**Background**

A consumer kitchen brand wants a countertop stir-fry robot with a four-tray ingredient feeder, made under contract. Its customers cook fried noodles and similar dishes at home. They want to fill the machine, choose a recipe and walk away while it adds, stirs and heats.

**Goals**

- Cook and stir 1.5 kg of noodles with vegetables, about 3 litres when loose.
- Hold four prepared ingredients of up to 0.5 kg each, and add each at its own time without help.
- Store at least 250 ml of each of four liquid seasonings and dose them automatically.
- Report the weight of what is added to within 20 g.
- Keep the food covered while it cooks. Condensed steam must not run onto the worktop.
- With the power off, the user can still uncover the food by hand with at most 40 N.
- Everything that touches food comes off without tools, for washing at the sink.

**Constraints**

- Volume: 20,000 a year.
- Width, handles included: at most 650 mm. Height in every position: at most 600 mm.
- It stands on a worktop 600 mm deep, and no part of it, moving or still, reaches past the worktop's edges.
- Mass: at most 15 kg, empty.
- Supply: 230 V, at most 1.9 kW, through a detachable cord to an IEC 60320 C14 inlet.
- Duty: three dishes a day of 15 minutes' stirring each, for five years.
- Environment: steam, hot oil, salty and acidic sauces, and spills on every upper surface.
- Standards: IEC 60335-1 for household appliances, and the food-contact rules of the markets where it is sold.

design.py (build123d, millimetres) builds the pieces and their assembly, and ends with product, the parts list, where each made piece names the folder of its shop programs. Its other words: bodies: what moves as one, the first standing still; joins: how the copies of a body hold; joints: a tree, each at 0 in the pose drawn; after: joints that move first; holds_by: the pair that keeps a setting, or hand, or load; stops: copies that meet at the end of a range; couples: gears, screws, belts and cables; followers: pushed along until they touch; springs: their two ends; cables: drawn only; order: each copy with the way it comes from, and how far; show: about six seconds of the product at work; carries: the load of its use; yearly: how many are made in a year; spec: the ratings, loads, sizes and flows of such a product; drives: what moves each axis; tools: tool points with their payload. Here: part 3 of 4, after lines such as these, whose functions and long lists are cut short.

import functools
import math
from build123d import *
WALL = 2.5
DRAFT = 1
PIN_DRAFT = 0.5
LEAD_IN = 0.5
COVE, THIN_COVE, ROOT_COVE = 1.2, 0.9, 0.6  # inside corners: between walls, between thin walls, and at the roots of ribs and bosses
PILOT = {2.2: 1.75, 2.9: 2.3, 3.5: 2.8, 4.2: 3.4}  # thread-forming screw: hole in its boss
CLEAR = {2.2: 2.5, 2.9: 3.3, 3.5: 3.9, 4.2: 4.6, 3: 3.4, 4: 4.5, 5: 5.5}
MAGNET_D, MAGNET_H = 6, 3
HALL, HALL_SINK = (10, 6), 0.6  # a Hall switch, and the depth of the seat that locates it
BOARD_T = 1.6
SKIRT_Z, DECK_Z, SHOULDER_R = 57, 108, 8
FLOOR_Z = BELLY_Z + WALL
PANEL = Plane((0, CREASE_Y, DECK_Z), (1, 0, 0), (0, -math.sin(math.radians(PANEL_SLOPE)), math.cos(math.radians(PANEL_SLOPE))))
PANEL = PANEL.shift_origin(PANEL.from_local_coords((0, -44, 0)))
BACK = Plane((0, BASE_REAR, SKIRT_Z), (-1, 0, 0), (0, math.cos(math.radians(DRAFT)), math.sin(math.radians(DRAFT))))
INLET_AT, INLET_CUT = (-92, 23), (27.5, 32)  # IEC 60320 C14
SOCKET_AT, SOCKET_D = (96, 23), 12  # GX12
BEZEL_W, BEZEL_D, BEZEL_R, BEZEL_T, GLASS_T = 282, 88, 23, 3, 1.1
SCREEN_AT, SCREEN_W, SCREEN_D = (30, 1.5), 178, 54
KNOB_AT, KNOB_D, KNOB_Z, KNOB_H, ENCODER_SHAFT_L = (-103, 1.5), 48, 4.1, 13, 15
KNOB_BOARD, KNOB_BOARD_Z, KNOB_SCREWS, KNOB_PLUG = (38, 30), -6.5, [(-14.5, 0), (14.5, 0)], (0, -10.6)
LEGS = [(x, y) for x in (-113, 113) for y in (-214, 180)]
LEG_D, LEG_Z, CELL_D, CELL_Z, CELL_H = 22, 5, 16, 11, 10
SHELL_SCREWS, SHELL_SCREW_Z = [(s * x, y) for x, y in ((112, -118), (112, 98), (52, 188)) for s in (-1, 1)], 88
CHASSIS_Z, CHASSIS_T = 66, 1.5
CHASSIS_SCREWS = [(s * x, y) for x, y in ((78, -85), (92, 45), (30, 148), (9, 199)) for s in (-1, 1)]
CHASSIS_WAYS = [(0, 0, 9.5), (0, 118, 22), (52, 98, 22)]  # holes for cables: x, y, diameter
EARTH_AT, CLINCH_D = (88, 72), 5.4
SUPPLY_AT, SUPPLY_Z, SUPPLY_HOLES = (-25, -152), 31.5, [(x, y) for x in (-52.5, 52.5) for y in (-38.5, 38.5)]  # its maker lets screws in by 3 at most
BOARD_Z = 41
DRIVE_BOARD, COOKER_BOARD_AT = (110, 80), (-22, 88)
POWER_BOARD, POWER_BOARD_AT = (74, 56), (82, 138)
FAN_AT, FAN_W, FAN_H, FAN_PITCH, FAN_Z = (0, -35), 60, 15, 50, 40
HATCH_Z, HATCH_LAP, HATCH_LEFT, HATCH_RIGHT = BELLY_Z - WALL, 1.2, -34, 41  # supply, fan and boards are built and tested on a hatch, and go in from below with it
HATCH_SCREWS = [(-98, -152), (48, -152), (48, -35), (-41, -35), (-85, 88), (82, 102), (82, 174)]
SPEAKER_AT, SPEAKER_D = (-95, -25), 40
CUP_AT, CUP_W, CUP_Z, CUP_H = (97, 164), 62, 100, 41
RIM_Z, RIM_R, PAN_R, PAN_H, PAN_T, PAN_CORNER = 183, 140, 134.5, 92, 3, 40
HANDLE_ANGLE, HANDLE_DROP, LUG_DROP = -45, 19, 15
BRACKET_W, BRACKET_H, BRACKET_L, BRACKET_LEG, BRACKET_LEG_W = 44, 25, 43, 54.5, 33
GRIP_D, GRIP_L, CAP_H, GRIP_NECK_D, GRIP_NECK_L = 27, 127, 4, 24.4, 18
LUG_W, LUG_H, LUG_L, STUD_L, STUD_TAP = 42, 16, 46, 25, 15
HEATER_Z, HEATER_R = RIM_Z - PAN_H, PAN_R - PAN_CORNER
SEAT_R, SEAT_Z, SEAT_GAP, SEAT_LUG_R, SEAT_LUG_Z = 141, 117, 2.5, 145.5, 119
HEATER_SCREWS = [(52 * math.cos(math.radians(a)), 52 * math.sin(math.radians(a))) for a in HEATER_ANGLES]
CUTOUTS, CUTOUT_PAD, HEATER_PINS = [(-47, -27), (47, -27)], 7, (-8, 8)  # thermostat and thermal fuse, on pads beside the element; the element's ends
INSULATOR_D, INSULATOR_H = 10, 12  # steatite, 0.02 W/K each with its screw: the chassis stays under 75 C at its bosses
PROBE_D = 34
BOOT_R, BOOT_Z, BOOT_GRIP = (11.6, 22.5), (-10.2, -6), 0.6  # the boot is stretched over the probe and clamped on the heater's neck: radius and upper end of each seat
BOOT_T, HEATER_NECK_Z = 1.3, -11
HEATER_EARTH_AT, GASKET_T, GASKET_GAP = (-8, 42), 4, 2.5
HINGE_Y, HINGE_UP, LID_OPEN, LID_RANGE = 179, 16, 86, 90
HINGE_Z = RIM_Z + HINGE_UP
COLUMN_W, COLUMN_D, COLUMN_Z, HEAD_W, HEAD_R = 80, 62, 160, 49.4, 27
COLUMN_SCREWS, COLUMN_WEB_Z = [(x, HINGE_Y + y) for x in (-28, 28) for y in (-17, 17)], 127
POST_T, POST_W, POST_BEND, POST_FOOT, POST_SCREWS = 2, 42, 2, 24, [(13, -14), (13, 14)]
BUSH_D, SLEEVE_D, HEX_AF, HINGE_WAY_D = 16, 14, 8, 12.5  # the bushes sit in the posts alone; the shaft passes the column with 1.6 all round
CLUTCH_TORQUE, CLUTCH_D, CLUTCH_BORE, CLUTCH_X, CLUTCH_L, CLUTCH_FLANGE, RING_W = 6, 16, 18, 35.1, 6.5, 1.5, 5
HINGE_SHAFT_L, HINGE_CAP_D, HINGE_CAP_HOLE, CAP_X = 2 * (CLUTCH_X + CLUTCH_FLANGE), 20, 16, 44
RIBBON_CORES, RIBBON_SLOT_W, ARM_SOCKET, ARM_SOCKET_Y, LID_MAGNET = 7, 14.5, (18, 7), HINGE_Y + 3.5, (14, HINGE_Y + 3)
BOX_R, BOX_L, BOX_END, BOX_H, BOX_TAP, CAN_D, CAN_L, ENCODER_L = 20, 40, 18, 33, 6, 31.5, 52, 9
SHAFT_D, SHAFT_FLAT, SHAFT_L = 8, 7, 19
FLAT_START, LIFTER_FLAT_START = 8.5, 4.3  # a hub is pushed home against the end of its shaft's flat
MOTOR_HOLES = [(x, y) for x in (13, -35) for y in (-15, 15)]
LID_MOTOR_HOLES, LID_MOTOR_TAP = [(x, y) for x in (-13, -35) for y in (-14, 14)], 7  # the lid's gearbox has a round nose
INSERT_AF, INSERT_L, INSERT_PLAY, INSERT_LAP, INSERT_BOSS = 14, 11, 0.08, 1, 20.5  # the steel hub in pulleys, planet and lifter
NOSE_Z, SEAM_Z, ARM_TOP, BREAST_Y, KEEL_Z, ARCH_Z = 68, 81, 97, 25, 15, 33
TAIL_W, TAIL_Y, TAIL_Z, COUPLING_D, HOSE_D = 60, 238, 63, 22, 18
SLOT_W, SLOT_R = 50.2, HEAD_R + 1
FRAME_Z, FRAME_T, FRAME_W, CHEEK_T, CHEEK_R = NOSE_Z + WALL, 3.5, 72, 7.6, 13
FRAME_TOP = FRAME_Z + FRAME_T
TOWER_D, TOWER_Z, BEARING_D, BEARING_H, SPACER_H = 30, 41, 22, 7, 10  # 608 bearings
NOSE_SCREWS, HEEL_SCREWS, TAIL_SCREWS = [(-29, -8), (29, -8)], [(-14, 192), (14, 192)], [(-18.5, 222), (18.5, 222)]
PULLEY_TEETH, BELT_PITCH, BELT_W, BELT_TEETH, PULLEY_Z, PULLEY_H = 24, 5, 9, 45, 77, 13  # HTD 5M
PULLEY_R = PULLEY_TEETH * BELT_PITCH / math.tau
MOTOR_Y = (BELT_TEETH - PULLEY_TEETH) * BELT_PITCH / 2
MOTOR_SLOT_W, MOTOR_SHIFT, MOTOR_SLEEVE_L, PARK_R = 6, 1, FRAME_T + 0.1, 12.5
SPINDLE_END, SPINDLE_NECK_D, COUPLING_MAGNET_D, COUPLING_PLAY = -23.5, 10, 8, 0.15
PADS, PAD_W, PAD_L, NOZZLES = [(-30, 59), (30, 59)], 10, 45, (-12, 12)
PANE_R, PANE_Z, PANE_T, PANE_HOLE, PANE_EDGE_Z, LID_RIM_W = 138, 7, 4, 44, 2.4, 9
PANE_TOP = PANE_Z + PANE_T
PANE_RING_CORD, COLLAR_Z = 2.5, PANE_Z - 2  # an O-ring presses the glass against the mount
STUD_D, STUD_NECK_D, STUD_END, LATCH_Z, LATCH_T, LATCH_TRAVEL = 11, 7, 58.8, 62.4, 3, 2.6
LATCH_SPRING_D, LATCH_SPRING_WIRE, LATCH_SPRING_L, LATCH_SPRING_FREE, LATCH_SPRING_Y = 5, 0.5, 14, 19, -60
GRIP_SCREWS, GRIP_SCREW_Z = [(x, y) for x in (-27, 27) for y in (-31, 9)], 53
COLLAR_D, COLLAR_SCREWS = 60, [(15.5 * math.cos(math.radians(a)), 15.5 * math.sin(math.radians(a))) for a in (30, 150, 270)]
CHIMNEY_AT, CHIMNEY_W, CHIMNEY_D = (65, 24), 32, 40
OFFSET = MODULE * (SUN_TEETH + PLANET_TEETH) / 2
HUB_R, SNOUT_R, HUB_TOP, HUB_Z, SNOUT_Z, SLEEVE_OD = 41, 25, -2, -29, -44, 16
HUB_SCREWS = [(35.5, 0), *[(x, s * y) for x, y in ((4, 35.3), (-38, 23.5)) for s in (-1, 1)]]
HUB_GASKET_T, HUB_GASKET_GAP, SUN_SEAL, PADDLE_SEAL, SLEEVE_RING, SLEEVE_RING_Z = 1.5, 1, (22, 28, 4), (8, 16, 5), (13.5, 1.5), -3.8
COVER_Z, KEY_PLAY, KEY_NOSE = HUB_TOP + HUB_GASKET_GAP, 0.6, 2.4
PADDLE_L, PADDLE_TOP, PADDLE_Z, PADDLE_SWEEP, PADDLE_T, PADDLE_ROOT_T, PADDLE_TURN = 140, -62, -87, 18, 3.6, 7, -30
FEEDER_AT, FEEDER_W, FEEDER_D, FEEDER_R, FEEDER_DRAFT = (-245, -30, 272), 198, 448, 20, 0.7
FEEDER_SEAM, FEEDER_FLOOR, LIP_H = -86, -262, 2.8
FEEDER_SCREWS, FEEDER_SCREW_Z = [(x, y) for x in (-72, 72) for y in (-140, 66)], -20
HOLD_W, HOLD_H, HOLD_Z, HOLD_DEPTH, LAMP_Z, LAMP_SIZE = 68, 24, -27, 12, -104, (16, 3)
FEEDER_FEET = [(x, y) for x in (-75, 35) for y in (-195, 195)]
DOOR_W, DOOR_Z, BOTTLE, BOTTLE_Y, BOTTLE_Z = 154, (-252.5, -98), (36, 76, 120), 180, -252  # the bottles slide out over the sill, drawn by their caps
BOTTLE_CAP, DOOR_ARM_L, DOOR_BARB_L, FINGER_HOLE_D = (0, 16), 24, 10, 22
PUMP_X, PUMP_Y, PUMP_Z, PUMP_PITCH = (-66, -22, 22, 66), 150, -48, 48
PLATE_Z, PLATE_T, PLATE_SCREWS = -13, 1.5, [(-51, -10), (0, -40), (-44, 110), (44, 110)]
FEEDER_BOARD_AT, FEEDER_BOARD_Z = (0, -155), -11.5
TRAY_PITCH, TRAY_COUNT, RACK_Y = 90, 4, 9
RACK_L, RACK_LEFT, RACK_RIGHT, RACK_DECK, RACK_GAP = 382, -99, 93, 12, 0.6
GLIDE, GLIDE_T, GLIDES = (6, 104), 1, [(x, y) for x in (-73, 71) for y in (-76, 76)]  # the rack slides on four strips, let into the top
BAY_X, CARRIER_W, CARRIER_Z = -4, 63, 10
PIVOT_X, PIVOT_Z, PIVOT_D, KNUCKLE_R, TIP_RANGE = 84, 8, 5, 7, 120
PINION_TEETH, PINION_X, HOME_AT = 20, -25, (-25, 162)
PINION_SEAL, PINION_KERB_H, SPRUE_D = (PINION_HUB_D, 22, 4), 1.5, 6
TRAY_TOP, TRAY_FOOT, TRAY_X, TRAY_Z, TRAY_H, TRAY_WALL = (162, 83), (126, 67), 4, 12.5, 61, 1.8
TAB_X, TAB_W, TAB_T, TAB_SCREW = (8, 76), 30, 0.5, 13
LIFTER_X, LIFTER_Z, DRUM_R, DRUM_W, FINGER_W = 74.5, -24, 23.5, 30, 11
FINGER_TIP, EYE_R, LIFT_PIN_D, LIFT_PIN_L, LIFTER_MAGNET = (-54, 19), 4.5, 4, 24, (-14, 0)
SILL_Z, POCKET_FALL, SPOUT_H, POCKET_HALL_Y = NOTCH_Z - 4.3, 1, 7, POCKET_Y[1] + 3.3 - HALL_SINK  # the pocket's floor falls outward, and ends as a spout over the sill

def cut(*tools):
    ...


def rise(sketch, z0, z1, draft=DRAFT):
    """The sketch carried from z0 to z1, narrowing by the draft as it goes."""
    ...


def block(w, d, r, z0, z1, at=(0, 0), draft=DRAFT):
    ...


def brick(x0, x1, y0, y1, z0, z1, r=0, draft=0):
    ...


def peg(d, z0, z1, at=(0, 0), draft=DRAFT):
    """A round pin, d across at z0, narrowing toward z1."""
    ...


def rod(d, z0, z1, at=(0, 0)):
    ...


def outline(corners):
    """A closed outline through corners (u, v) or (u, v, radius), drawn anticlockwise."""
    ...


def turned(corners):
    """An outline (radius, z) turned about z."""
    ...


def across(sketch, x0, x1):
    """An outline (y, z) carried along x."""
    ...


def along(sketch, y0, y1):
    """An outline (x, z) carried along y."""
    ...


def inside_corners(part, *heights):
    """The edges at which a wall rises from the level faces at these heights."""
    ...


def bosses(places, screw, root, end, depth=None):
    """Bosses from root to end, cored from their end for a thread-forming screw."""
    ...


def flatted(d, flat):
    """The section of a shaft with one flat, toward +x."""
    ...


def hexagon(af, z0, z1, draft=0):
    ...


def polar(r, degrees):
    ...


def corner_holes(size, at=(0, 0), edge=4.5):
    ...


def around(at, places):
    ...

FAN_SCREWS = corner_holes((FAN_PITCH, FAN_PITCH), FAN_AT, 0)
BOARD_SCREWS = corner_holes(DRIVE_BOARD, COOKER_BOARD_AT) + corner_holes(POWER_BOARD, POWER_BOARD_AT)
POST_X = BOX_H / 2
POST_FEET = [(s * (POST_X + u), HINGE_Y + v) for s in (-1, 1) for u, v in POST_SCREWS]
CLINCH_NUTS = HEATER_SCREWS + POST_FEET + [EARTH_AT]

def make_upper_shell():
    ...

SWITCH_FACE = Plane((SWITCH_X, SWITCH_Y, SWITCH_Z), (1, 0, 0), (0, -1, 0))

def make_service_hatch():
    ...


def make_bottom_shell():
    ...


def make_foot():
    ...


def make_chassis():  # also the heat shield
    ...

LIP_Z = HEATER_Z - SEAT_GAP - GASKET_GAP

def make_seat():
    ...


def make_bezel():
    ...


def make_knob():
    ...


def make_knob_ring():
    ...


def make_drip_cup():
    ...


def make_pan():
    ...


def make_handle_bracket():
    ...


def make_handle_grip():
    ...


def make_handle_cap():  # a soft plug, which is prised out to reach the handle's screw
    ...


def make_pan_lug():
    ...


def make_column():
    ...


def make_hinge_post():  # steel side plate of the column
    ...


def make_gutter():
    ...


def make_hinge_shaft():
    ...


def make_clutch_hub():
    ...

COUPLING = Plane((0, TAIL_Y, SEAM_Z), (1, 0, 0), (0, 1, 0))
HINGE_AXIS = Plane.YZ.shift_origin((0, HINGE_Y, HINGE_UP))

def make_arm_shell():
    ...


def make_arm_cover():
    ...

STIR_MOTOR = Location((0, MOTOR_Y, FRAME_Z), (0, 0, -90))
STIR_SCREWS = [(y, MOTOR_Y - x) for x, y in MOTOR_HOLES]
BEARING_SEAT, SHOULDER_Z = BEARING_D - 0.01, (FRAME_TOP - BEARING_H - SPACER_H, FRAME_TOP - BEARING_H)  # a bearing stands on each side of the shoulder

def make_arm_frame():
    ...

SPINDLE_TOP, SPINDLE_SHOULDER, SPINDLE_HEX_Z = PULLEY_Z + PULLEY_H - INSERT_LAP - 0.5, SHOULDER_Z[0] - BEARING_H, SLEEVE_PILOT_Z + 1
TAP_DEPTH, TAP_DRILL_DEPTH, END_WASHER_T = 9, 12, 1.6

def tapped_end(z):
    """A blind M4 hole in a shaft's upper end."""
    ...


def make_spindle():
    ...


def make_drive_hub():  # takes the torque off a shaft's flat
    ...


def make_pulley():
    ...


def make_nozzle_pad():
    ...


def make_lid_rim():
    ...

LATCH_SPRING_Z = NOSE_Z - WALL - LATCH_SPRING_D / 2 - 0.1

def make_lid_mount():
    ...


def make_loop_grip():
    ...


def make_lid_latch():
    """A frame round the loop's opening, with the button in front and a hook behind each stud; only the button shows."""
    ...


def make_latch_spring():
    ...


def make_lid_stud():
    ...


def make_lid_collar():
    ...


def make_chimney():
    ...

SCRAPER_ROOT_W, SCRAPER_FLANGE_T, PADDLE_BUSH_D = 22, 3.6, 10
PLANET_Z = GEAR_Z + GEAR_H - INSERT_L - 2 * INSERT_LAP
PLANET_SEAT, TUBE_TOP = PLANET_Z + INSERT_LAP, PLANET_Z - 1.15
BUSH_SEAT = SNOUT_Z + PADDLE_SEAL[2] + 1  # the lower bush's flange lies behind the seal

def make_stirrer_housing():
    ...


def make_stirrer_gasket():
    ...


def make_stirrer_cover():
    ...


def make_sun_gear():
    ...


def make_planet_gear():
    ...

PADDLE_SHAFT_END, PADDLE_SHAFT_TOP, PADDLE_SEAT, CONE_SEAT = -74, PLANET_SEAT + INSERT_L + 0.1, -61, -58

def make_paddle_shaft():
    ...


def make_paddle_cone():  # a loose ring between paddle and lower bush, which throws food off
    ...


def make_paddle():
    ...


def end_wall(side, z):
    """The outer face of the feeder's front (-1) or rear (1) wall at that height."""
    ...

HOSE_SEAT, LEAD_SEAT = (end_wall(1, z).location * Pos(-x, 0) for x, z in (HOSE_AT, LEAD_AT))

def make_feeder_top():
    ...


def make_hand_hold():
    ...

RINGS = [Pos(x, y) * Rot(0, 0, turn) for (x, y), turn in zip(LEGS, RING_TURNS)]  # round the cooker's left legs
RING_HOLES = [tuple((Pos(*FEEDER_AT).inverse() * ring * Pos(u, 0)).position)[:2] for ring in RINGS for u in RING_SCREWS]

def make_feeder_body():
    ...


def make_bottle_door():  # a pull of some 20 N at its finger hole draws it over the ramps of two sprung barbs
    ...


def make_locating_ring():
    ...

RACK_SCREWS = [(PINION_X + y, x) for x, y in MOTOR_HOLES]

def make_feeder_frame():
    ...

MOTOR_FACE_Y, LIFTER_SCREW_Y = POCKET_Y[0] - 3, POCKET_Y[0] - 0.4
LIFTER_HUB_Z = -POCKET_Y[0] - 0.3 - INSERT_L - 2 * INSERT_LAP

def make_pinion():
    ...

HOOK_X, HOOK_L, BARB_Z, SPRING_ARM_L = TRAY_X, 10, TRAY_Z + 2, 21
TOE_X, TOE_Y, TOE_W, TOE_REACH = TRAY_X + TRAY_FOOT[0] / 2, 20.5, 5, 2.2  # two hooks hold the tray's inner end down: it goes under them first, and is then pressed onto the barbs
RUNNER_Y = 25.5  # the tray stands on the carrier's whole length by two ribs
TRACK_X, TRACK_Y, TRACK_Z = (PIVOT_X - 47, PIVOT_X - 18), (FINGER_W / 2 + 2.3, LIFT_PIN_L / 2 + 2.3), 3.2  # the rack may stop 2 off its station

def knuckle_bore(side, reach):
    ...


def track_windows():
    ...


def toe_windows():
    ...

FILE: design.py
def make_carrier():
    half, rib = CARRIER_W / 2, 2
    with BuildPart() as carrier:
        add(brick(BAY_X + 0.6, PIVOT_X, -half, half, CARRIER_Z, TRAY_Z))
        add([Plane.XZ * rod(2 * KNUCKLE_R, -half, half, (PIVOT_X, PIVOT_Z)), brick(PIVOT_X - KNUCKLE_R, PIVOT_X, -half, half, PIVOT_Z, CARRIER_Z)])
        for s in (-1, 1):
            add(block(PIVOT_X - 6, rib, 0, CARRIER_Z, PIVOT_Z - 3, (PIVOT_X / 2 + 3, s * (half - rib / 2)), PIN_DRAFT))
        cut(along(outline([(PIVOT_X - 7.2, 0), (PIVOT_X + 7.2, 0), (PIVOT_X + 7.2, PIVOT_Z), (PIVOT_X + 4.7, PIVOT_Z), (PIVOT_X + 4.6, PIVOT_Z + 4.5, 4.3), (PIVOT_X - 4.6, PIVOT_Z + 4.5, 4.3),
                           (PIVOT_X - 4.7, PIVOT_Z), (PIVOT_X - 7.2, PIVOT_Z)]), WALL - half, half - WALL))
        for s in (-1, 1):
            # the side rib ends as a spring arm, whose barb enters the tray's skirt; a pull of some 20 N draws it over the barb's ramp
            cut(block(SPRING_ARM_L, 1.6, 0, CARRIER_Z, TRAY_Z, (BAY_X + SPRING_ARM_L / 2, s * (half - rib - 0.8)), 0))
            barb = outline([(s * y, z) for y, z in ((half - rib, TRAY_Z), (half, TRAY_Z), (half, BARB_Z - 0.2), (half + 1.05, BARB_Z + 0.7), (half + 1.05, BARB_Z + 0.9), (half - 0.3, BARB_Z + 2.4), (half - rib + 0.1, BARB_Z + 2.4))])
            add(across(barb, HOOK_X - HOOK_L / 2, HOOK_X + HOOK_L / 2))
            add(brick(TOE_X - TOE_REACH, TOE_X + 3, s * TOE_Y - TOE_W / 2, s * TOE_Y + TOE_W / 2, TRAY_Z, BARB_Z + 2, 0, DRAFT))
            # track for the lifter's pin, which pulls the tray back
            add([brick(*TRACK_X, *sorted(s * y for y in ys), z, TRACK_Z - rib, 0, DRAFT) for ys, z in (((TRACK_Y[1] - 0.4, TRACK_Y[1] + rib + 0.3), CARRIER_Z), ((TRACK_Y[0], TRACK_Y[1] + 1), TRACK_Z))])
        cut(track_windows(), toe_windows(), brick(TAB_X[0] - 0.2, TAB_X[1] + 0.2, -TAB_W / 2 - 0.2, TAB_W / 2 + 0.2, TRAY_Z - TAB_T, TRAY_Z, 2))
        bosses([(TAB_SCREW, 0)], 2.2, CARRIER_Z, CARRIER_Z - 5)
        cut(rod(PILOT[2.2], CARRIER_Z - 0.1, TRAY_Z, (TAB_SCREW, 0)), knuckle_bore(1, 1), knuckle_bore(-1, 1))
    return carrier.part


def make_carrier_tab():  # covers the track
    with BuildPart() as tab:
        add(brick(*TAB_X, -TAB_W / 2, TAB_W / 2, 0, TAB_T, 2))
        cut(rod(CLEAR[2.2], 0, TAB_T, (TAB_SCREW, 0)))
    return tab.part


TRAY_FLOOR = 5


@functools.cache
def tray_body(inset):
    with BuildPart() as body:
        for (w, d), r, z in ((TRAY_FOOT, 10, TRAY_FLOOR), (TRAY_TOP, 14, TRAY_H)):
            with BuildSketch(Plane.XY.offset(z)):
                RectangleRounded(w - 2 * inset, d - 2 * inset, r - inset)
        loft(ruled=True)
        if inset:
            split(bisect_by=Plane.XY.offset(TRAY_FLOOR + inset))
    return body.part


def skirt_window(side, reach):
    y = side * TRAY_FOOT[1] / 2
    return brick(-HOOK_L / 2 - 0.3, HOOK_L / 2 + 0.3, *sorted((y - side * 3, y + side * reach)), BARB_Z - TRAY_Z - 0.1, TRAY_FLOOR - 0.4)


def toe_slots(reach):
    end = TRAY_FOOT[0] / 2
    return [brick(end - 3, end + reach, y - TOE_W / 2 - 0.5, y + TOE_W / 2 + 0.5, BARB_Z - TRAY_Z - 0.1, TRAY_FLOOR - 0.4) for y in (-TOE_Y, TOE_Y)]


def make_tray():
    def rib(foot, top):
        foot, top = Vector(*foot, TRAY_FLOOR), Vector(*top, TRAY_H)
        return Solid.make_cylinder(1, (top - foot).length * 0.85, Plane(foot + (top - foot) * 0.015, z_dir=top - foot))

    sunk = TRAY_WALL - 0.3
    with BuildPart() as tray:
        add(tray_body(0))
        add([block(TRAY_TOP[0] + 9, TRAY_TOP[1] + 5, 16, TRAY_H, TRAY_H - 2), block(16, 32, 5, TRAY_H, TRAY_H - 1.8, (-TRAY_TOP[0] / 2 - 3, 0))])  # rim, finger tab
        add(block(*TRAY_FOOT, 10, TRAY_FLOOR, 0))
        cut(tray_body(TRAY_WALL), block(TRAY_FOOT[0] - 3.4, TRAY_FOOT[1] - 3.5, 8.3, 0, TRAY_FLOOR))
        fillet(inside_corners(tray.part, TRAY_FLOOR, TRAY_FLOOR + TRAY_WALL, TRAY_H - 2), THIN_COVE)
        add([block(TRAY_FOOT[0] - 10, 1.5, 0, TRAY_FLOOR, 0, (0, s * RUNNER_Y)) for s in (-1, 1)])
        fillet(inside_corners(tray.part, TRAY_FLOOR), ROOT_COVE)
        ribs = [rib((x, s * (TRAY_FOOT[1] / 2 - sunk)), (x, s * (TRAY_TOP[1] / 2 - sunk))) for s in (-1, 1) for x in range(-45, 46, 10)]
        ribs += [rib((s * (TRAY_FOOT[0] / 2 - sunk), y), (s * (TRAY_TOP[0] / 2 - sunk), y)) for s in (-1, 1) for y in range(-21, 22, 7)]
        add(ribs)
        cut(skirt_window(1, 1), skirt_window(-1, 1), toe_slots(1))
    return tray.part


# ---- boards
def bare_board(size, holes, d):
    with BuildPart() as board:
        add(block(*size, 2, 0, BOARD_T, draft=0))
        cut([rod(d, 0, BOARD_T, at) for at in holes])
    return board.part


def make_cooker_board():
    return bare_board(DRIVE_BOARD, corner_holes(DRIVE_BOARD), 3.2)


def make_feeder_board():
    return bare_board(DRIVE_BOARD, corner_holes(DRIVE_BOARD), 3.2)


def make_power_board():
    return bare_board(POWER_BOARD, corner_holes(POWER_BOARD), 3.2)


def make_knob_board():
    with BuildPart() as board:
        add(bare_board(KNOB_BOARD, KNOB_SCREWS, 2.5))
        cut([block(2.8, 1.5, 0.7, 0, BOARD_T, (0.25, y), 0) for y in (-5.6, 5.6)])  # for the encoder's lugs
    return board.part


# ---- bought parts
def tube(bore, d, z0, z1):
    with BuildPart() as ring:
        add(rod(d, z0, z1))
        cut(rod(bore, z0, z1))
    return ring.part


def pan_head_screw(d, length, head, height, point):
    with BuildPart() as screw:
        add(turned([(0, -length), (d / 2 - point * 0.45, -length), (d / 2, point - length), (d / 2, 0), (head / 2, 0), (head / 2, height / 3), (head / 3.2, height), (0, height)]))
        cut(hexagon(0.6 * d, height, 0.35 * height))
    return screw.part


def tapping_screw(d, length):
    return pan_head_screw(d, length, 1.9 * d, 0.83 * d, 0.8 * d)


def button_screw(d, length):  # ISO 7380
    return pan_head_screw(d, length, 1.9 * d, 0.55 * d, 0.12 * d)


def cap_screw(length):  # ISO 4762 M5
    with BuildPart() as screw:
        add([rod(5, -length, 0), rod(8.5, 0, 5)])
        cut(hexagon(4, 5, 2.25))
    return screw.part


def make_heater_screw():  # ISO 10642 M4
    with BuildPart() as screw:
        add(turned([(0, 0), (4.48, 0), (2, -2.48), (2, -30), (0, -30)]))
        cut(hexagon(2.5, 0, -1.7))
    return screw.part


def make_clinch_nut():
    with BuildPart() as nut:
        add([tube(4, 7.9, 0, 2), tube(4, CLINCH_D, -0.9, 0)])
    return nut.part


def dowel(d, length):
    with BuildPart() as pin:
        add(rod(d, 0, length))
        chamfer(pin.edges().filter_by(GeomType.CIRCLE), d / 10)
    return pin.part


def flanged_bush(bore, d, length, flange, thick):
    with BuildPart() as bush:
        add([tube(bore, d, -length, 0), tube(bore, flange, 0, thick)])
    return bush.part


def gearmotor(box, bore, taps):
    """Worm gearbox, motor and encoder. The mounting face is z = 0 and the motor lies along -x."""
    can = Plane((-BOX_L, 0, -BOX_H / 2), (0, 1, 0), (-1, 0, 0))
    with BuildPart() as case:
        add(box)
        add([can * rod(CAN_D, 0, CAN_L), can * rod(CAN_D - 4, CAN_L, CAN_L + ENCODER_L)])
        cut(rod(bore + 0.1, -BOX_H, 1), [rod(4, z0, z1, at) for at, z0, z1 in taps])
    return case.part


MOTOR_TAPS = [(at, 0, -BOX_TAP) for at in MOTOR_HOLES]
LID_MOTOR_TAPS = [(at, z0, z1) for at in LID_MOTOR_HOLES for z0, z1 in ((0, -LID_MOTOR_TAP), (-BOX_H, LID_MOTOR_TAP - BOX_H))]


def make_motor():
    return gearmotor([brick(-BOX_L, BOX_END, -BOX_R, BOX_R, -BOX_H, 0, 3), rod(13, 0, 1)], SHAFT_D, MOTOR_TAPS)


def make_lid_motor():
    return gearmotor([rod(2 * BOX_R, -BOX_H, 0), brick(-BOX_L, 0, -BOX_R, BOX_R, -BOX_H, 0)], SLEEVE_D, LID_MOTOR_TAPS)


def motor_shaft(flat_start):
    with BuildPart() as shaft:
        add([rod(SHAFT_D, 2 - BOX_H, flat_start), rise(flatted(SHAFT_D, SHAFT_FLAT), flat_start, SHAFT_L, 0)])
        chamfer(shaft.faces().sort_by(Axis.Z)[-1].edges(), LEAD_IN)
        cut(tapped_end(SHAFT_L))
    return shaft.part


def make_lid_sleeve():
    with BuildPart() as sleeve:
        add(rod(SLEEVE_D, -21, 21))
        cut(hexagon(HEX_AF + 0.05, -21, 21))
    return sleeve.part


def make_belt():  # HTD 225-5M
    with BuildPart() as belt:
        with BuildSketch() as loop:
            with Locations((0, MOTOR_Y / 2)):
                SlotCenterToCenter(MOTOR_Y, 2 * PULLEY_R + 2.2, rotation=90)
                SlotCenterToCenter(MOTOR_Y, 2 * PULLEY_R - 1, rotation=90, mode=Mode.SUBTRACT)
            r, wrap = PULLEY_R - 0.95, PULLEY_TEETH // 2
            teeth = [polar(r, -180 * k / wrap) for k in range(wrap + 1)] + around((0, MOTOR_Y), [polar(r, 180 * (k + 0.5) / wrap) for k in range(wrap)])
            with Locations(*teeth, *[(s * r, k * BELT_PITCH) for s in (-1, 1) for k in range(1, int(MOTOR_Y / BELT_PITCH) + 1)]):
                Circle(1.35)
        extrude(amount=BELT_W)
    return belt.part


def lip_seal(bore, d, width):  # its open side, at z = 0, faces the wet
    r, outer = bore / 2, d / 2
    wall, floor = (outer - r) / 3.5, 0.75 * width
    with BuildPart() as seal:
        add(turned([(outer, width), (outer, 0), (outer - wall, 0), (outer - wall, floor), (r + wall, floor), (r + wall, 0.25 * width), (r, 0.25 * width), (r, 0.45 * width), (r + 0.4, width)]))
    return seal.part


def make_tolerance_ring():  # a split band with waves, which are drawn 0.1 into the bore that they press on
    crest = CLUTCH_BORE / 2 + 0.1
    with BuildPart() as ring:
        add(tube(CLUTCH_D, CLUTCH_D + 0.5, 0, RING_W))
        with PolarLocations(crest - 1.2, 18, 10):
            add(tube(1.9, 2.4, 0.5, RING_W - 0.5))
        cut(rod(CLUTCH_D, 0, RING_W), brick(0, crest, -0.1, 0.1, 0, RING_W))
    return ring.part


def make_arm_socket():  # its mouth is flush with the wall that it is pressed into
    w, d = ARM_SOCKET
    with BuildPart() as socket:
        add([block(w, d, 0.5, 0, 12, draft=0), block(w + 1, d + 1, 0.5, WALL, WALL + 1.5, draft=0)])
        cut(block(w - 2, d - 2.4, 0, 0, 7, draft=0), block(4, 1, 0, 0, 7, (0, d / 2 - 1.2), 0))
    return socket.part


def make_arm_plug():
    w, d = ARM_SOCKET
    with BuildPart() as plug:
        add([block(w - 1.94, d - 2.34, 0, 0.5, 7, draft=0), block(3.8, 0.9, 0, 0.5, 7, (0, d / 2 - 1.2), 0)])
    return plug.part


def o_ring(bore, cord):  # ISO 3601
    with BuildPart() as ring:
        Torus((bore + cord) / 2, cord / 2)
    return ring.part


SCREW_RING_Z = -3.4


def make_heater():
    with BuildPart() as plate:
        add([rod(2 * HEATER_R, 0, -SEAT_GAP), rod(2 * HEATER_R - 17, 0, -5)])
        add(turned([(63, -5), (64, -13, 4), (76, -13, 4), (77, -5)]))  # the cast-in element
        add([Plane.XZ * rod(4, -74, -84, (x, -10)) for x in HEATER_PINS])
        add([peg(11, -5, CHASSIS_Z + CHASSIS_T + INSULATOR_H - HEATER_Z, at) for at in HEATER_SCREWS])
        add([peg(10, -5, -9, HEATER_EARTH_AT), rod(2 * BOOT_R[1], -5, HEATER_NECK_Z), *[rod(24, -5, -CUTOUT_PAD, at) for at in CUTOUTS]])
        cut(rod(PROBE_D + 0.3, -5, 0), rod(PROBE_D + 6, -11, -5), [rod(4, -CUTOUT_PAD, 4 - CUTOUT_PAD, at) for at in CUTOUTS], rod(4, -9, -2.5, HEATER_EARTH_AT))
        with Locations(*HEATER_SCREWS):
            CounterSinkHole(CLEAR[4] / 2, 4.48, counter_sink_angle=90)
        cut([rod(6.4, 0, SCREW_RING_Z - 0.8, at) for at in HEATER_SCREWS])  # an O-ring seals the plain shank of each screw
    return plate.part


def snap_bush(hole):
    r = hole / 2 - 0.05
    with BuildPart() as bush:
        add(turned([(r - 1.2, 1), (r + 1.2, 1), (r + 1.2, 0), (r, 0), (r, -CHASSIS_T - 0.05), (r + 0.45, -CHASSIS_T - 0.05), (r - 0.5, -4), (r - 1.2, -4)]))
    return bush.part


def make_earth_tag():
    with BuildPart() as tag:
        add([rod(9, 0, 0.8), brick(-3.5, 3.5, 0, 8, 0, 0.8), brick(-3.5, 3.5, 8, 14, 0, 3.5)])
        cut(rod(4.3, 0, 0.8))
    return tag.part

def make_cutout():
    with BuildPart() as cutout:
        add([rod(4, 0, 3.5), rod(16, -10, 0), block(30, 6.3, 0, -10, -10.8, draft=0)])
    return cutout.part


SPRING_D, SPRING_WIRE, SPRING_L, SPRING_FREE = 20, 1, 21, 34


def make_probe():
    bore = SPRING_D / 2 + 0.15
    with BuildPart() as probe:
        add(turned([(0, 0), (PROBE_D / 2, 0, 1.5), (PROBE_D / 2, -9), (PROBE_D / 2 + 2, -9), (PROBE_D / 2 + 2, -10), (BOOT_R[0], -10), (BOOT_R[0], -14), (bore, -14), (bore, -2.5), (3, -2.5), (3, -8), (0, -8)]))
    return probe.part


BOOT_FOLD_Z = -20


def boot_section(inset):
    inner, outer = BOOT_R[0] - BOOT_GRIP + inset, BOOT_R[1] - BOOT_GRIP / 2 + BOOT_T - inset
    return [(inner, BOOT_Z[0]), (inner, BOOT_FOLD_Z + inset, 5 - inset), (outer, BOOT_FOLD_Z + inset, 5 - inset), (outer, BOOT_Z[1])]


def make_probe_boot():  # shuts the gap round the probe; its fold rolls as the probe rises by 4
    with BuildPart() as boot:
        add(turned(boot_section(0) + boot_section(BOOT_T)[::-1]))
    return boot.part


def make_boot_clamp():
    r, top = boot_section(0)[-1]
    with BuildPart() as clamp:
        add([rod(2 * r + 1, HEATER_NECK_Z, top), brick(r - 1, r + 3.5, -3, 3, HEATER_NECK_Z, top, 1)])
        cut(rod(2 * r, HEATER_NECK_Z, top), brick(r + 0.6, r + 3, -2.5, 2.5, HEATER_NECK_Z, top, 0.5))
    return clamp.part


def make_probe_spring():
    return tube(SPRING_D - 2 * SPRING_WIRE, SPRING_D, 0, SPRING_L)


def make_supply():
    with BuildPart() as supply:
        add([brick(-64.5, 47.5, -48.5, 48.5, 0, 30), brick(47.5, 64.5, -48.5, 48.5, 0, 6), brick(50, 62, -34, 34, 6, 19)])
        cut([rod(3, 0, 4.5, at) for at in SUPPLY_HOLES])
        with Locations((-8.5, 0, 29)), GridLocations(9, 0, 11, 1):
            add(block(3, 80, 1.4, 0, 1, draft=0), mode=Mode.SUBTRACT)
    return supply.part


def make_fan():
    with BuildPart() as fan:
        add(block(FAN_W, FAN_W, 4, 0, FAN_H, draft=0))
        cut(rod(FAN_W - 3, 0, FAN_H), [rod(4.3, 0, FAN_H, at) for at in corner_holes((FAN_PITCH, FAN_PITCH), edge=0)])
        add([rod(26, 0, FAN_H - 1), block(FAN_W - 1, 3, 0, 0, 1.5, draft=0), block(3, FAN_W - 1, 0, 0, 1.5, draft=0)])
        with Locations((0, 0, 8)), PolarLocations(19.5, 7):
            Box(16, 14, 1, rotation=(35, 0, 0))
    return fan.part


def make_speaker():
    with BuildPart() as speaker:
        add(turned([(0, 1.5), (17, 1.5), (17, 0), (SPEAKER_D / 2, 0), (SPEAKER_D / 2, 2.5), (10, 3.5), (10, 5.5), (0, 5.5)]))
    return speaker.part


def make_load_cell():
    with BuildPart() as cell:
        add([rod(CELL_D, CELL_Z, CELL_Z + CELL_H), rod(6, 4, CELL_Z)])
    return cell.part


def make_inlet():
    with BuildPart() as inlet:
        add([block(31, 36, 2, 0, 3, draft=0), block(INLET_CUT[0] - 0.2, INLET_CUT[1] - 0.2, 2, -19, 0, draft=0)])
        add([block(1, 6, 0, -WALL - 0.05, -7, (s * (INLET_CUT[0] / 2 + 0.05), 0), 3) for s in (-1, 1)])  # barbs
        cut(block(24, 16.5, 3, 3, -14, (0, 5), 0), block(22, 7, 1, 3, 2, (0, -10.2), 0))
        for x, y in ((-7, 3), (7, 3), (0, 7)):
            add([block(2, 4, 0, -14, -1, (x, y), 0), block(0.8, 4.8, 0, -19, -26, (x, y), 0)])
    return inlet.part


def make_socket():
    with BuildPart() as socket:
        add([rod(SOCKET_D, -8, 8), rod(15, 0, 2)])
        cut(rod(9.6, 2, 8))
    return socket.part


def make_socket_nut():
    with BuildPart() as nut:
        add(hexagon(14, -WALL - 2, -WALL))
        cut(rod(SOCKET_D, -8, 0))
    return nut.part


def make_lead_plug():
    with BuildPart() as plug:
        add(turned([(0, 3), (4.75, 3), (4.75, 8), (SOCKET_D / 2, 8), (SOCKET_D / 2, 3), (7.5, 3), (7.5, 16), (6, 17), (6, 30), (4, 34), (0, 34)]))
    return plug.part


def make_rocker():
    with BuildPart() as rocker:
        add([block(21, 15, 1, 0, 2, draft=0), block(19.1, 12.9, 0, -12.5, 0, draft=0)])
        add(along(outline([(-7.5, 2), (7.5, 2), (7.5, 5.5), (0, 3.4), (-7.5, 2.8)]), -5, 5))
        add([block(0.9, 6, 0, -2.5, -7, (s * 9.65, 0), 3) for s in (-1, 1)])  # barbs
        add([block(0.8, 4.8, 0, -12.5, -20, (x, 0), 0) for x in (0, 7)])
    return rocker.part


def make_display():
    with BuildPart() as display:
        add([block(SCREEN_W, SCREEN_D, 0, 0, BEZEL_T - GLASS_T, draft=0), block(SCREEN_W + 10, SCREEN_D + 7, 1, -4, 0, draft=0), block(120, 40, 2, -9, -4, draft=0)])
    return display.part


def make_cover_glass():
    with BuildPart() as glass:
        add(block(BEZEL_W - 5.4, BEZEL_D - 5.4, BEZEL_R - 2.7, BEZEL_T - GLASS_T, BEZEL_T, draft=0))
        cut(rod(9, 0, BEZEL_T, KNOB_AT))
    return glass.part


def make_encoder():
    with BuildPart() as encoder:
        add([block(12, 13.2, 0, KNOB_BOARD_Z, 0, draft=0), rod(7, 0, 5)])
        cut(rod(6.05, -3, 5))
    return encoder.part


def make_encoder_shaft():
    with BuildPart() as shaft:
        add([rod(6, -3, 8), rise(flatted(6, 4.5), 8, ENCODER_SHAFT_L, 0)])
    return shaft.part


def make_weld_stud():
    with BuildPart() as stud:
        add(rod(8, 0, STUD_L))
        cut(rod(5, STUD_L - STUD_TAP, STUD_L))
    return stud.part


def make_lid_pane():
    with BuildPart() as pane:
        crown = [(0, PANE_Z), (108, PANE_Z, 60), (RIM_R - 12, PANE_EDGE_Z, 15), (PANE_R, PANE_EDGE_Z)]
        add(turned(crown + [(r, z + PANE_T, *corner) for r, z, *corner in crown[::-1]]))
        cut(rod(PANE_HOLE, PANE_Z, PANE_TOP), block(CHIMNEY_W - 0.7, CHIMNEY_D - 0.7, 5.6, PANE_Z, PANE_TOP, CHIMNEY_AT, 0))
        cut([rod(6, PANE_Z, PANE_TOP, (x, y + dy)) for x, y in PADS for dy in NOZZLES])
    return pane.part


COUPLING_BORES = [(x, y) for x in (-3.5, 3.5) for y in (-3.5, 3.5)]


def make_hose_coupling():
    with BuildPart() as coupling:
        add([rod(COUPLING_D - 0.1, -WALL - 0.2, 6), block(30, 16, 5, -WALL - 0.2, -WALL - 2.2, draft=0)])
        cut([rod(4.2, -6, 6, at) for at in COUPLING_BORES])
    return coupling.part


HOSE_SOCKET_Z = (14, 28)


def make_hose_plug():  # a union nut draws it onto the coupling; its cuff is crimped on the hose, so that no pull reaches the tubes
    floor, mouth = HOSE_SOCKET_Z
    with BuildPart() as plug:
        add(turned([(0, 6), (COUPLING_D / 2, 6), (COUPLING_D / 2, 0.5), (13, 0.5), (13, 11), (10.5, 13), (10.2, mouth), (HOSE_D / 2, mouth), (HOSE_D / 2, floor), (0, floor)]))
        cut([rod(4.2, 6, floor, at) for at in COUPLING_BORES])
    return plug.part


def hole_plug(hole, head, tall, deep, panel):
    r, barb = hole / 2 - 0.05, hole / 2 + 0.35
    with BuildPart() as plug:
        add(turned([(0, tall), (head / 2, tall - 0.3), (head / 2, 0), (r, 0), (r, -panel), (barb, -panel), (r - 0.5, -deep), (r - 1.1, -deep), (r - 1.1, 0), (0, 0)]))
    return plug.part


def make_pump():
    """The flange seats on z = 0, with the motor toward -z."""
    with BuildPart() as pump:
        add([rod(40, 0, 22), block(14, PUMP_PITCH + 9, 6.9, 0, 5, draft=0), rod(29, -46, 0)])
        add([Plane.XZ * rod(3.5, 15, 28, (0, 14)), rod(3.5, 22, 29, (0, -17))])  # inlet and outlet
        cut(rod(29, 6, 20), rod(4.1, -46, 6), [rod(3, 0, 5, (0, s * PUMP_PITCH / 2)) for s in (-1, 1)])
    return pump.part


def make_pump_rotor():
    with BuildPart() as rotor:
        add([rod(4, -45, 6.2), rod(22, 6.2, 8.5), *[rod(9, 8.5, 19, polar(8, a)) for a in (0, 120, 240)]])
    return rotor.part


def make_bottle():
    w, d, h = BOTTLE
    with BuildPart() as bottle:
        add([block(w, d, 8, 0, h, draft=0), rod(28, h, h + 12, BOTTLE_CAP)])
        cut(block(w - 2, d - 2, 7, 1, h - 1, draft=0), rod(24, h - 1, h + 10, BOTTLE_CAP), rod(4.2, h, h + 12, BOTTLE_CAP))
    return bottle.part


def make_status_lamp():
    with BuildPart() as lamp:
        add([block(LAMP_SIZE[0] - 0.1, LAMP_SIZE[1] - 0.1, 1.4, -WALL, 0, draft=0), block(22, 9, 1, -WALL - 4, -WALL, draft=0)])
    return lamp.part


def make_hall_switch():
    with BuildPart() as switch:
        add(block(*HALL, 0.5, 0, 2.4, draft=0))
    return switch.part


def make_glide_strip():  # its ends are skived
    half = GLIDE[1] / 2
    with BuildPart() as strip:
        add(across(outline([(-half, 0), (half, 0), (half, 0.3), (half - 4, GLIDE_T), (4 - half, GLIDE_T), (-half, 0.3)]), -GLIDE[0] / 2, GLIDE[0] / 2))
    return strip.part


def make_feeder_foot():
    with BuildPart() as foot:
        add(peg(20, 0, -10, draft=9))
    return foot.part


# ---- where the sub-assemblies stand
FLIP = Rot(180, 0, 0)
LID = Pos(0, HINGE_Y, HINGE_Z) * Rot(-LID_OPEN, 0, 0) * Pos(0, -HINGE_Y, -HINGE_UP)
HINGE = LID * HINGE_AXIS.location
ARM_INLET = LID * Pos(0, ARM_SOCKET_Y, HINGE_UP + SLOT_R)
LATCH_SPRING = LID * Pos(0, LATCH_SPRING_Y, LATCH_SPRING_Z) * Rot(-90, 0, 0)
PADDLE = LID * Pos(-OFFSET, 0) * Rot(0, 0, PADDLE_TURN)
PAN = Pos(0, 0, RIM_Z) * Rot(0, 0, HANDLE_ANGLE)
ON_WALL = Plane((PAN_R, 0, 0), (0, 1, 0), (1, 0, 0)).location
HANDLE = PAN * Pos(0, 0, -HANDLE_DROP) * ON_WALL
LUG = PAN * Rot(0, 0, 180) * Pos(0, 0, -LUG_DROP) * ON_WALL
KNOB = PANEL.location * Pos(*KNOB_AT)
LID_MOTOR = Plane((POST_X, HINGE_Y, HINGE_Z), (0, 0, 1), (1, 0, 0)).location
INLET, SOCKET = BACK.location * Pos(*INLET_AT), BACK.location * Pos(*SOCKET_AT)
FEEDER = Pos(*FEEDER_AT)
RACK = FEEDER * Pos(0, RACK_Y)
RACK_MOTOR = FEEDER * Pos(PINION_X, 0, PLATE_Z)
LIFTER = FEEDER * Plane.XZ.shift_origin((LIFTER_X, 0, LIFTER_Z)).location
LIFTER_MOTOR = FEEDER * Plane((LIFTER_X, MOTOR_FACE_Y, LIFTER_Z), (0, 0, 1), (0, 1, 0)).location
PUMPS = [FEEDER * Plane((x, PUMP_Y, PUMP_Z), (-1, 0, 0), (0, 1, 0)).location for x in PUMP_X]
BOTTLES = [FEEDER * Pos(x * (BOTTLE[0] + 1.5), BOTTLE_Y, BOTTLE_Z) for x in (-1.5, -0.5, 0.5, 1.5)]
DOOR = FEEDER * end_wall(1, sum(DOOR_Z) / 2).location
FEEDER_BOARD = FEEDER * Pos(*FEEDER_BOARD_AT, FEEDER_BOARD_Z) * FLIP
SIDES = [Rot(0, 0, 0), Rot(0, 180, 0)]
HALLS = [  # lid open, stirrer parked, rack home, lifter down
    Plane((POST_X - HALL[1] / 2, HINGE_Y + BOX_R, HINGE_Z - HALL[0] / 2), (0, 0, 1), (0, 1, 0)).location,  # against the post's edge
    LID * Pos(0, -PARK_R - 2, FRAME_TOP - HALL_SINK),
    FEEDER * Pos(*HOME_AT, HALL_SINK - WALL) * FLIP,
    FEEDER * Plane((LIFTER_X + LIFTER_MAGNET[0], POCKET_HALL_Y, LIFTER_Z), (1, 0, 0), (0, 1, 0)).location,
]
MAGNETS = [
    LID * Pos(*LID_MAGNET, HINGE_UP + SLOT_R + WALL),
    LID * Pos(0, -PARK_R, PULLEY_Z),
    RACK * Pos(*HOME_AT, RACK_DECK - WALL) * FLIP,
    LIFTER * Pos(*LIFTER_MAGNET, -DRUM_W / 2),
]
PULLEYS = [LID * Pos(0, 0, PULLEY_Z), LID * Pos(0, MOTOR_Y, FRAME_Z + FLAT_START + PULLEY_H - INSERT_LAP) * Rot(0, 0, 180 / PULLEY_TEETH) * FLIP]
HUBS = [place * Pos(0, 0, INSERT_LAP) for place in (*PULLEYS, PADDLE * Pos(0, 0, PLANET_Z), LIFTER * Pos(0, 0, LIFTER_HUB_Z))]
SHAFT_ENDS = [HUBS[0] * Pos(0, 0, INSERT_L), PADDLE * Pos(0, 0, PADDLE_SHAFT_TOP), *[HINGE * side * Pos(0, 0, HINGE_SHAFT_L / 2) for side in SIDES], HUBS[1] * FLIP]
MOTOR_WASHERS = [LID * Pos(x, y, FRAME_TOP if y > MOTOR_Y else FRAME_Z + MOTOR_SLEEVE_L) for x, y in STIR_SCREWS]
EARTH_TAGS = [Pos(*EARTH_AT, CHASSIS_Z + CHASSIS_T), Pos(*HEATER_EARTH_AT, HEATER_Z - 9) * Rot(0, 0, 90) * FLIP]


def at(frame, places, z, turn=Pos()):
    return [frame * Pos(x, y, z) * turn for x, y in places]


def copies(piece, places):
    return [place * piece for place in places]


if __name__ == "__main__":
    motor, short_m4, washer = make_motor(), button_screw(4, 6), tube(4.3, 12, 0, 1)
    m4, short_screw, long_screw, small_screw, tiny_screw = button_screw(4, 8), tapping_screw(3.5, 9.5), tapping_screw(3.5, 16), tapping_screw(2.9, 9.5), tapping_screw(2.2, 6.5)
    bearing_z = [SPINDLE_SHOULDER, SHOULDER_Z[1]]
    assembly = Compound(children=[
        Pos() * make_bottom_shell(),  # Bottom shell-1
        Pos() * make_upper_shell(),  # Upper shell-1
        *copies(long_screw, at(Pos(), SHELL_SCREWS, SHELL_SCREW_Z - WALL, FLIP)),  # Shell screw
        *copies(make_load_cell(), at(Pos(), LEGS, 0)),  # Load cell
        *copies(make_foot(), at(Pos(), LEGS, 0)),  # Foot
        SWITCH_FACE.location * make_rocker(),  # Mains switch-1
        INLET * make_inlet(),  # Mains inlet-1
        *copies(make_socket(), [SOCKET, FEEDER * LEAD_SEAT]),  # Lead socket
        *copies(make_socket_nut(), [SOCKET, FEEDER * LEAD_SEAT]),  # Socket nut
        *copies(make_lead_plug(), [SOCKET, FEEDER * LEAD_SEAT]),  # Lead plug
        Pos() * make_service_hatch(),  # Service hatch-1
        *copies(short_screw, at(Pos(), HATCH_SCREWS, HATCH_Z, FLIP)),  # Hatch screw
        Pos(*SUPPLY_AT, SUPPLY_Z) * make_supply(),  # Power supply-1
        *copies(button_screw(3, 6), at(Pos(*SUPPLY_AT), SUPPLY_HOLES, HATCH_Z, FLIP)),  # Supply screw
        Pos(*FAN_AT, FAN_Z) * make_fan(),  # Fan-1
        *copies(tapping_screw(3.5, 22), at(Pos(), FAN_SCREWS, FAN_Z + FAN_H)),  # Fan screw
        Pos(*SPEAKER_AT, FLOOR_Z) * make_speaker(),  # Speaker-1
        Pos(*COOKER_BOARD_AT, BOARD_Z) * make_cooker_board(),  # Cooker board-1
        Pos(*POWER_BOARD_AT, BOARD_Z) * make_power_board(),  # Power board-1
        *copies(small_screw, at(Pos(), BOARD_SCREWS, BOARD_Z + BOARD_T)),  # Board screw
        Pos(0, 0, CHASSIS_Z) * make_chassis(),  # Chassis-1
        *copies(make_clinch_nut(), at(Pos(), CLINCH_NUTS, CHASSIS_Z, FLIP)),  # Clinch nut
        Pos(0, 0, CHASSIS_Z + CHASSIS_T) * snap_bush(CHASSIS_WAYS[0][2]),  # Probe grommet-1
        *copies(snap_bush(CHASSIS_WAYS[1][2]), [Pos(x, y, CHASSIS_Z + CHASSIS_T) for x, y, _ in CHASSIS_WAYS[1:]]),  # Cable grommet
        *copies(make_earth_tag(), EARTH_TAGS),  # Earth tag
        *copies(short_m4, [tag * Pos(0, 0, 0.8) for tag in EARTH_TAGS]),  # Earth screw
        *copies(tapping_screw(4.2, 16), at(Pos(), CHASSIS_SCREWS, CHASSIS_Z + CHASSIS_T)),  # Chassis screw
        Pos() * make_seat(),  # Seat-1
        Pos(0, 0, LIP_Z - (GASKET_T - GASKET_GAP) / 2) * tube(2 * HEATER_R - 14, 2 * HEATER_R - 2, 0, GASKET_T),  # Heater gasket-1
        Pos(0, 0, HEATER_Z) * make_heater(),  # Heater-1
        *copies(make_heater_screw(), at(Pos(), HEATER_SCREWS, HEATER_Z)),  # Heater screw
        *copies(o_ring(4, 1.5), at(Pos(), HEATER_SCREWS, HEATER_Z + SCREW_RING_Z)),  # Heater screw ring
        *copies(tube(CLEAR[4], INSULATOR_D, 0, INSULATOR_H), at(Pos(), HEATER_SCREWS, CHASSIS_Z + CHASSIS_T)),  # Heater spacer
        Pos(*CUTOUTS[0], HEATER_Z - CUTOUT_PAD) * Rot(0, 0, 90) * make_cutout(),  # Thermostat-1
        Pos(*CUTOUTS[1], HEATER_Z - CUTOUT_PAD) * Rot(0, 0, 90) * make_cutout(),  # Thermal fuse-1
        Pos(0, 0, HEATER_Z) * make_probe(),  # Probe-1
        Pos(0, 0, HEATER_Z) * make_probe_boot(),  # Probe boot-1
        Pos(0, 0, HEATER_Z) * make_boot_clamp(),  # Boot clamp-1
        Pos(0, 0, CHASSIS_Z + CHASSIS_T) * make_probe_spring(),  # Probe spring-1
        PANEL.location * make_bezel(),  # Bezel-1
        PANEL.location * make_cover_glass(),  # Cover glass-1
        PANEL.location * Pos(*SCREEN_AT) * make_display(),  # Display-1
        KNOB * Pos(0, 0, KNOB_BOARD_Z - BOARD_T) * make_knob_board(),  # Knob board-1
        *copies(tiny_screw, at(KNOB, KNOB_SCREWS, KNOB_BOARD_Z - BOARD_T, FLIP)),  # Knob board screw
        KNOB * make_encoder(),  # Encoder-1
        KNOB * make_encoder_shaft(),  # Encoder shaft-1
        KNOB * Pos(0, 0, KNOB_Z) * make_knob(),  # Knob-1
        KNOB * Pos(0, 0, KNOB_Z + KNOB_H - 2) * make_knob_ring(),  # Knob ring-1
        Pos(*CUP_AT, CUP_Z) * make_drip_cup(),  # Drip cup-1
        PAN * make_pan(),  # Pan-1
        *copies(make_weld_stud(), [HANDLE, LUG]),  # Weld stud
        HANDLE * make_handle_bracket(),  # Handle bracket-1
        HANDLE * Pos(0, 0, BRACKET_L) * make_handle_grip(),  # Handle grip-1
        HANDLE * Pos(0, 0, BRACKET_L + 15) * cap_screw(45),  # Handle screw-1
        HANDLE * Pos(0, 0, BRACKET_L + GRIP_L) * make_handle_cap(),  # Handle cap-1
        LUG * make_pan_lug(),  # Pan lug-1
        LUG * Pos(0, 0, STUD_L + 8) * cap_screw(16),  # Lug screw-1
        Pos(0, HINGE_Y) * make_column(),  # Column-1
        *copies(long_screw, at(Pos(), COLUMN_SCREWS, DECK_Z - WALL, FLIP)),  # Column screw
        Pos(0, HINGE_Y, COLUMN_Z) * make_gutter(),  # Gutter-1
        *copies(make_hinge_post(), [Pos(0, HINGE_Y, CHASSIS_Z + CHASSIS_T) * Rot(0, 0, a) * Pos(POST_X, 0) for a in (0, 180)]),  # Hinge post
        *copies(short_m4, at(Pos(), POST_FEET, CHASSIS_Z + CHASSIS_T + POST_T)),  # Post screw
        LID_MOTOR * make_lid_motor(),  # Lid motor-1
        *copies(m4, at(LID_MOTOR, LID_MOTOR_HOLES, POST_T) + at(LID_MOTOR, LID_MOTOR_HOLES, -BOX_H - POST_T, FLIP)),  # Lid motor screw
        *copies(flanged_bush(SLEEVE_D + 0.06, BUSH_D, POST_T, 20, 2), [HINGE * side * Pos(0, 0, POST_X + POST_T) for side in SIDES]),  # Hinge bush
        HINGE * make_lid_sleeve(),  # Lid motor sleeve-1
        HINGE * Pos(0, 0, -HINGE_SHAFT_L / 2) * make_hinge_shaft(),  # Hinge shaft-1
        *copies(make_clutch_hub(), [HINGE * side * Pos(0, 0, CLUTCH_X) for side in SIDES]),  # Clutch hub
        *copies(make_tolerance_ring(), [HINGE * side * Pos(0, 0, CLUTCH_X - RING_W - 0.6) for side in SIDES]),  # Tolerance ring
        ARM_INLET * make_arm_socket(),  # Arm socket-1
        ARM_INLET * make_arm_plug(),  # Arm plug-1
        *copies(hole_plug(HINGE_CAP_HOLE, HINGE_CAP_D, 1.5, 7, 1.85), [HINGE * side * Pos(0, 0, CAP_X) for side in SIDES]),  # Hinge cap
        LID * make_arm_shell(),  # Arm shell-1
        LID * make_arm_cover(),  # Arm cover-1
        LID * make_arm_frame(),  # Arm frame-1
        *copies(long_screw, at(LID, HEEL_SCREWS, FRAME_TOP)),  # Heel screw
        *copies(long_screw, at(LID, TAIL_SCREWS, FRAME_TOP - WALL, FLIP)),  # Tail screw
        *copies(tapping_screw(3.5, 25), at(LID, NOSE_SCREWS, STUD_END, FLIP)),  # Nose screw
        *copies(make_lid_stud(), at(LID, NOSE_SCREWS, 0)),  # Lid stud
        LID * Pos(0, TAIL_Y - 20, ARM_TOP - 0.6) * hole_plug(8, 11, 1.5, 8, WALL + 0.05),  # Tail plug-1
        *copies(make_hose_coupling(), [LID * COUPLING.location, FEEDER * HOSE_SEAT]),  # Hose coupling
        *copies(make_hose_plug(), [LID * COUPLING.location, FEEDER * HOSE_SEAT]),  # Hose plug
        *copies(make_nozzle_pad(), at(LID, PADS, 0)),  # Nozzle pad
        LID * STIR_MOTOR * motor,  # Stirrer motor-1
        *copies(tube(4.1, MOTOR_SLOT_W - 0.1, 0, MOTOR_SLEEVE_L), at(LID, STIR_SCREWS[:2], FRAME_Z)),  # Stirrer motor sleeve
        *copies(washer, MOTOR_WASHERS),  # Stirrer motor washer
        *copies(button_screw(4, 10), [place * Pos(0, 0, 1) for place in MOTOR_WASHERS]),  # Stirrer motor screw
        LID * Pos(0, MOTOR_Y, FRAME_Z) * Rot(0, 0, 180 / PULLEY_TEETH) * motor_shaft(FLAT_START),  # Stirrer motor shaft-1
        *copies(make_pulley(), PULLEYS),  # Pulley
        *copies(make_drive_hub(), HUBS),  # Drive hub
        LID * Pos(0, 0, PULLEY_Z + 2.5) * make_belt(),  # Belt-1
        LID * make_spindle(),  # Spindle-1
        LID * Pos(0, 0, TOWER_Z) * lip_seal(SPINDLE_NECK_D, BEARING_D, 7),  # Shaft seal-1
        *copies(tube(12.6, BEARING_D, 0, BEARING_H), [LID * Pos(0, 0, z) for z in bearing_z]),  # Bearing outer
        *copies(tube(SHAFT_D, 12.5, 0, BEARING_H), [LID * Pos(0, 0, z) for z in bearing_z]),  # Bearing inner
        LID * Pos(0, 0, SHOULDER_Z[0]) * tube(SHAFT_D + 0.1, 12, 0, SPACER_H),  # Bearing spacer-1
        LID * Pos(0, 0, FRAME_TOP) * tube(SHAFT_D + 0.1, 12, 0, PULLEY_Z + INSERT_LAP - FRAME_TOP),  # Pulley spacer-1
        *copies(tube(4.3, 12, 0, END_WASHER_T), SHAFT_ENDS),  # Shaft washer
        *copies(m4, [end * Pos(0, 0, END_WASHER_T) for end in SHAFT_ENDS]),  # Shaft screw
        LID * make_loop_grip(),  # Loop grip-1
        LID * make_lid_mount(),  # Lid mount-1
        *copies(tapping_screw(2.9, 13), at(LID, GRIP_SCREWS, GRIP_SCREW_Z - WALL, FLIP)),  # Grip screw
        LID * make_lid_latch(),  # Lid latch-1
        LATCH_SPRING * make_latch_spring(),  # Latch spring-1
        LID * make_lid_pane(),  # Lid pane-1
        LID * make_lid_rim(),  # Lid rim-1
        LID * Pos(*CHIMNEY_AT) * make_chimney(),  # Chimney-1
        LID * Pos(0, 0, (PANE_Z + COLLAR_Z) / 2) * o_ring(PANE_HOLE, PANE_RING_CORD),  # Pane ring-1
        LID * make_lid_collar(),  # Lid collar-1
        *copies(small_screw, at(LID, COLLAR_SCREWS, PANE_TOP - WALL, FLIP)),  # Collar screw
        LID * make_sun_gear(),  # Sun gear-1
        LID * make_stirrer_housing(),  # Stirrer housing-1
        LID * make_stirrer_cover(),  # Stirrer cover-1
        *copies(tapping_screw(2.9, 13), at(LID, HUB_SCREWS, COVER_Z + WALL)),  # Stirrer screw
        LID * Pos(0, 0, HUB_TOP - (HUB_GASKET_T - HUB_GASKET_GAP) / 2) * make_stirrer_gasket(),  # Stirrer gasket-1
        LID * Pos(0, 0, COVER_Z) * FLIP * lip_seal(*SUN_SEAL),  # Sun seal-1
        LID * Pos(0, 0, SLEEVE_RING_Z) * o_ring(*SLEEVE_RING),  # Sleeve ring-1
        PADDLE * Pos(0, 0, SNOUT_Z) * lip_seal(*PADDLE_SEAL),  # Paddle seal-1
        *copies(flanged_bush(SHAFT_D + 0.06, PADDLE_BUSH_D, 6.5, 15, 1), [PADDLE * Pos(0, 0, TUBE_TOP), PADDLE * Pos(0, 0, BUSH_SEAT) * FLIP]),  # Paddle bush
        PADDLE * make_planet_gear(),  # Planet gear-1
        PADDLE * make_paddle_shaft(),  # Paddle shaft-1
        PADDLE * make_paddle_cone(),  # Paddle cone-1
        PADDLE * make_paddle(),  # Paddle-1
        *copies(make_hall_switch(), HALLS),  # Hall switch
        *copies(dowel(MAGNET_D, MAGNET_H), MAGNETS),  # Magnet
        LID * Pos(0, 0, SPINDLE_END - MAGNET_H) * rod(COUPLING_MAGNET_D, 0, MAGNET_H),  # Coupling magnet-1
        FEEDER * make_feeder_body(),  # Feeder body-1
        FEEDER * make_feeder_top(),  # Feeder top-1
        *copies(long_screw, at(FEEDER, FEEDER_SCREWS, FEEDER_SCREW_Z - WALL, FLIP)),  # Feeder screw
        *copies(make_hand_hold(), [FEEDER * end_wall(s, HOLD_Z).location for s in (-1, 1)]),  # Hand hold
        FEEDER * end_wall(-1, LAMP_Z).location * make_status_lamp(),  # Status lamp-1
        *copies(make_feeder_foot(), at(FEEDER, FEEDER_FEET, FEEDER_FLOOR)),  # Feeder foot
        *copies(make_locating_ring(), RINGS),  # Locating ring
        *copies(short_screw, at(FEEDER, RING_HOLES, FEEDER_FLOOR - WALL, FLIP)),  # Ring screw
        *copies(make_bottle(), BOTTLES),  # Bottle

        DOOR * make_bottle_door(),  # Bottle door-1
        FEEDER_BOARD * make_feeder_board(),  # Feeder board-1
        *copies(small_screw, at(FEEDER_BOARD, corner_holes(DRIVE_BOARD), BOARD_T)),  # Feeder board screw
        FEEDER * make_feeder_frame(),  # Feeder frame-1
        *copies(short_screw, at(FEEDER, PLATE_SCREWS, PLATE_Z, FLIP)),  # Frame screw
        *copies(make_pump(), PUMPS),  # Pump
        *copies(make_pump_rotor(), PUMPS),  # Pump rotor
        *copies(button_screw(3, 6), [pump * Pos(0, s * PUMP_PITCH / 2, -PLATE_T) * FLIP for pump in PUMPS for s in (-1, 1)]),  # Pump screw
        RACK_MOTOR * Rot(0, 0, 90) * motor,  # Rack motor-1
        *copies(short_m4, at(FEEDER, RACK_SCREWS, PLATE_Z + PLATE_T)),  # Rack motor screw
        RACK_MOTOR * motor_shaft(FLAT_START),  # Rack motor shaft-1
        FEEDER * Pos(PINION_X, 0) * make_pinion(),  # Pinion-1
        FEEDER * Pos(PINION_X, 0, PINION_KERB_H) * FLIP * lip_seal(*PINION_SEAL),  # Pinion seal-1
        *copies(make_glide_strip(), at(FEEDER, GLIDES, RACK_GAP - GLIDE_T)),  # Glide strip
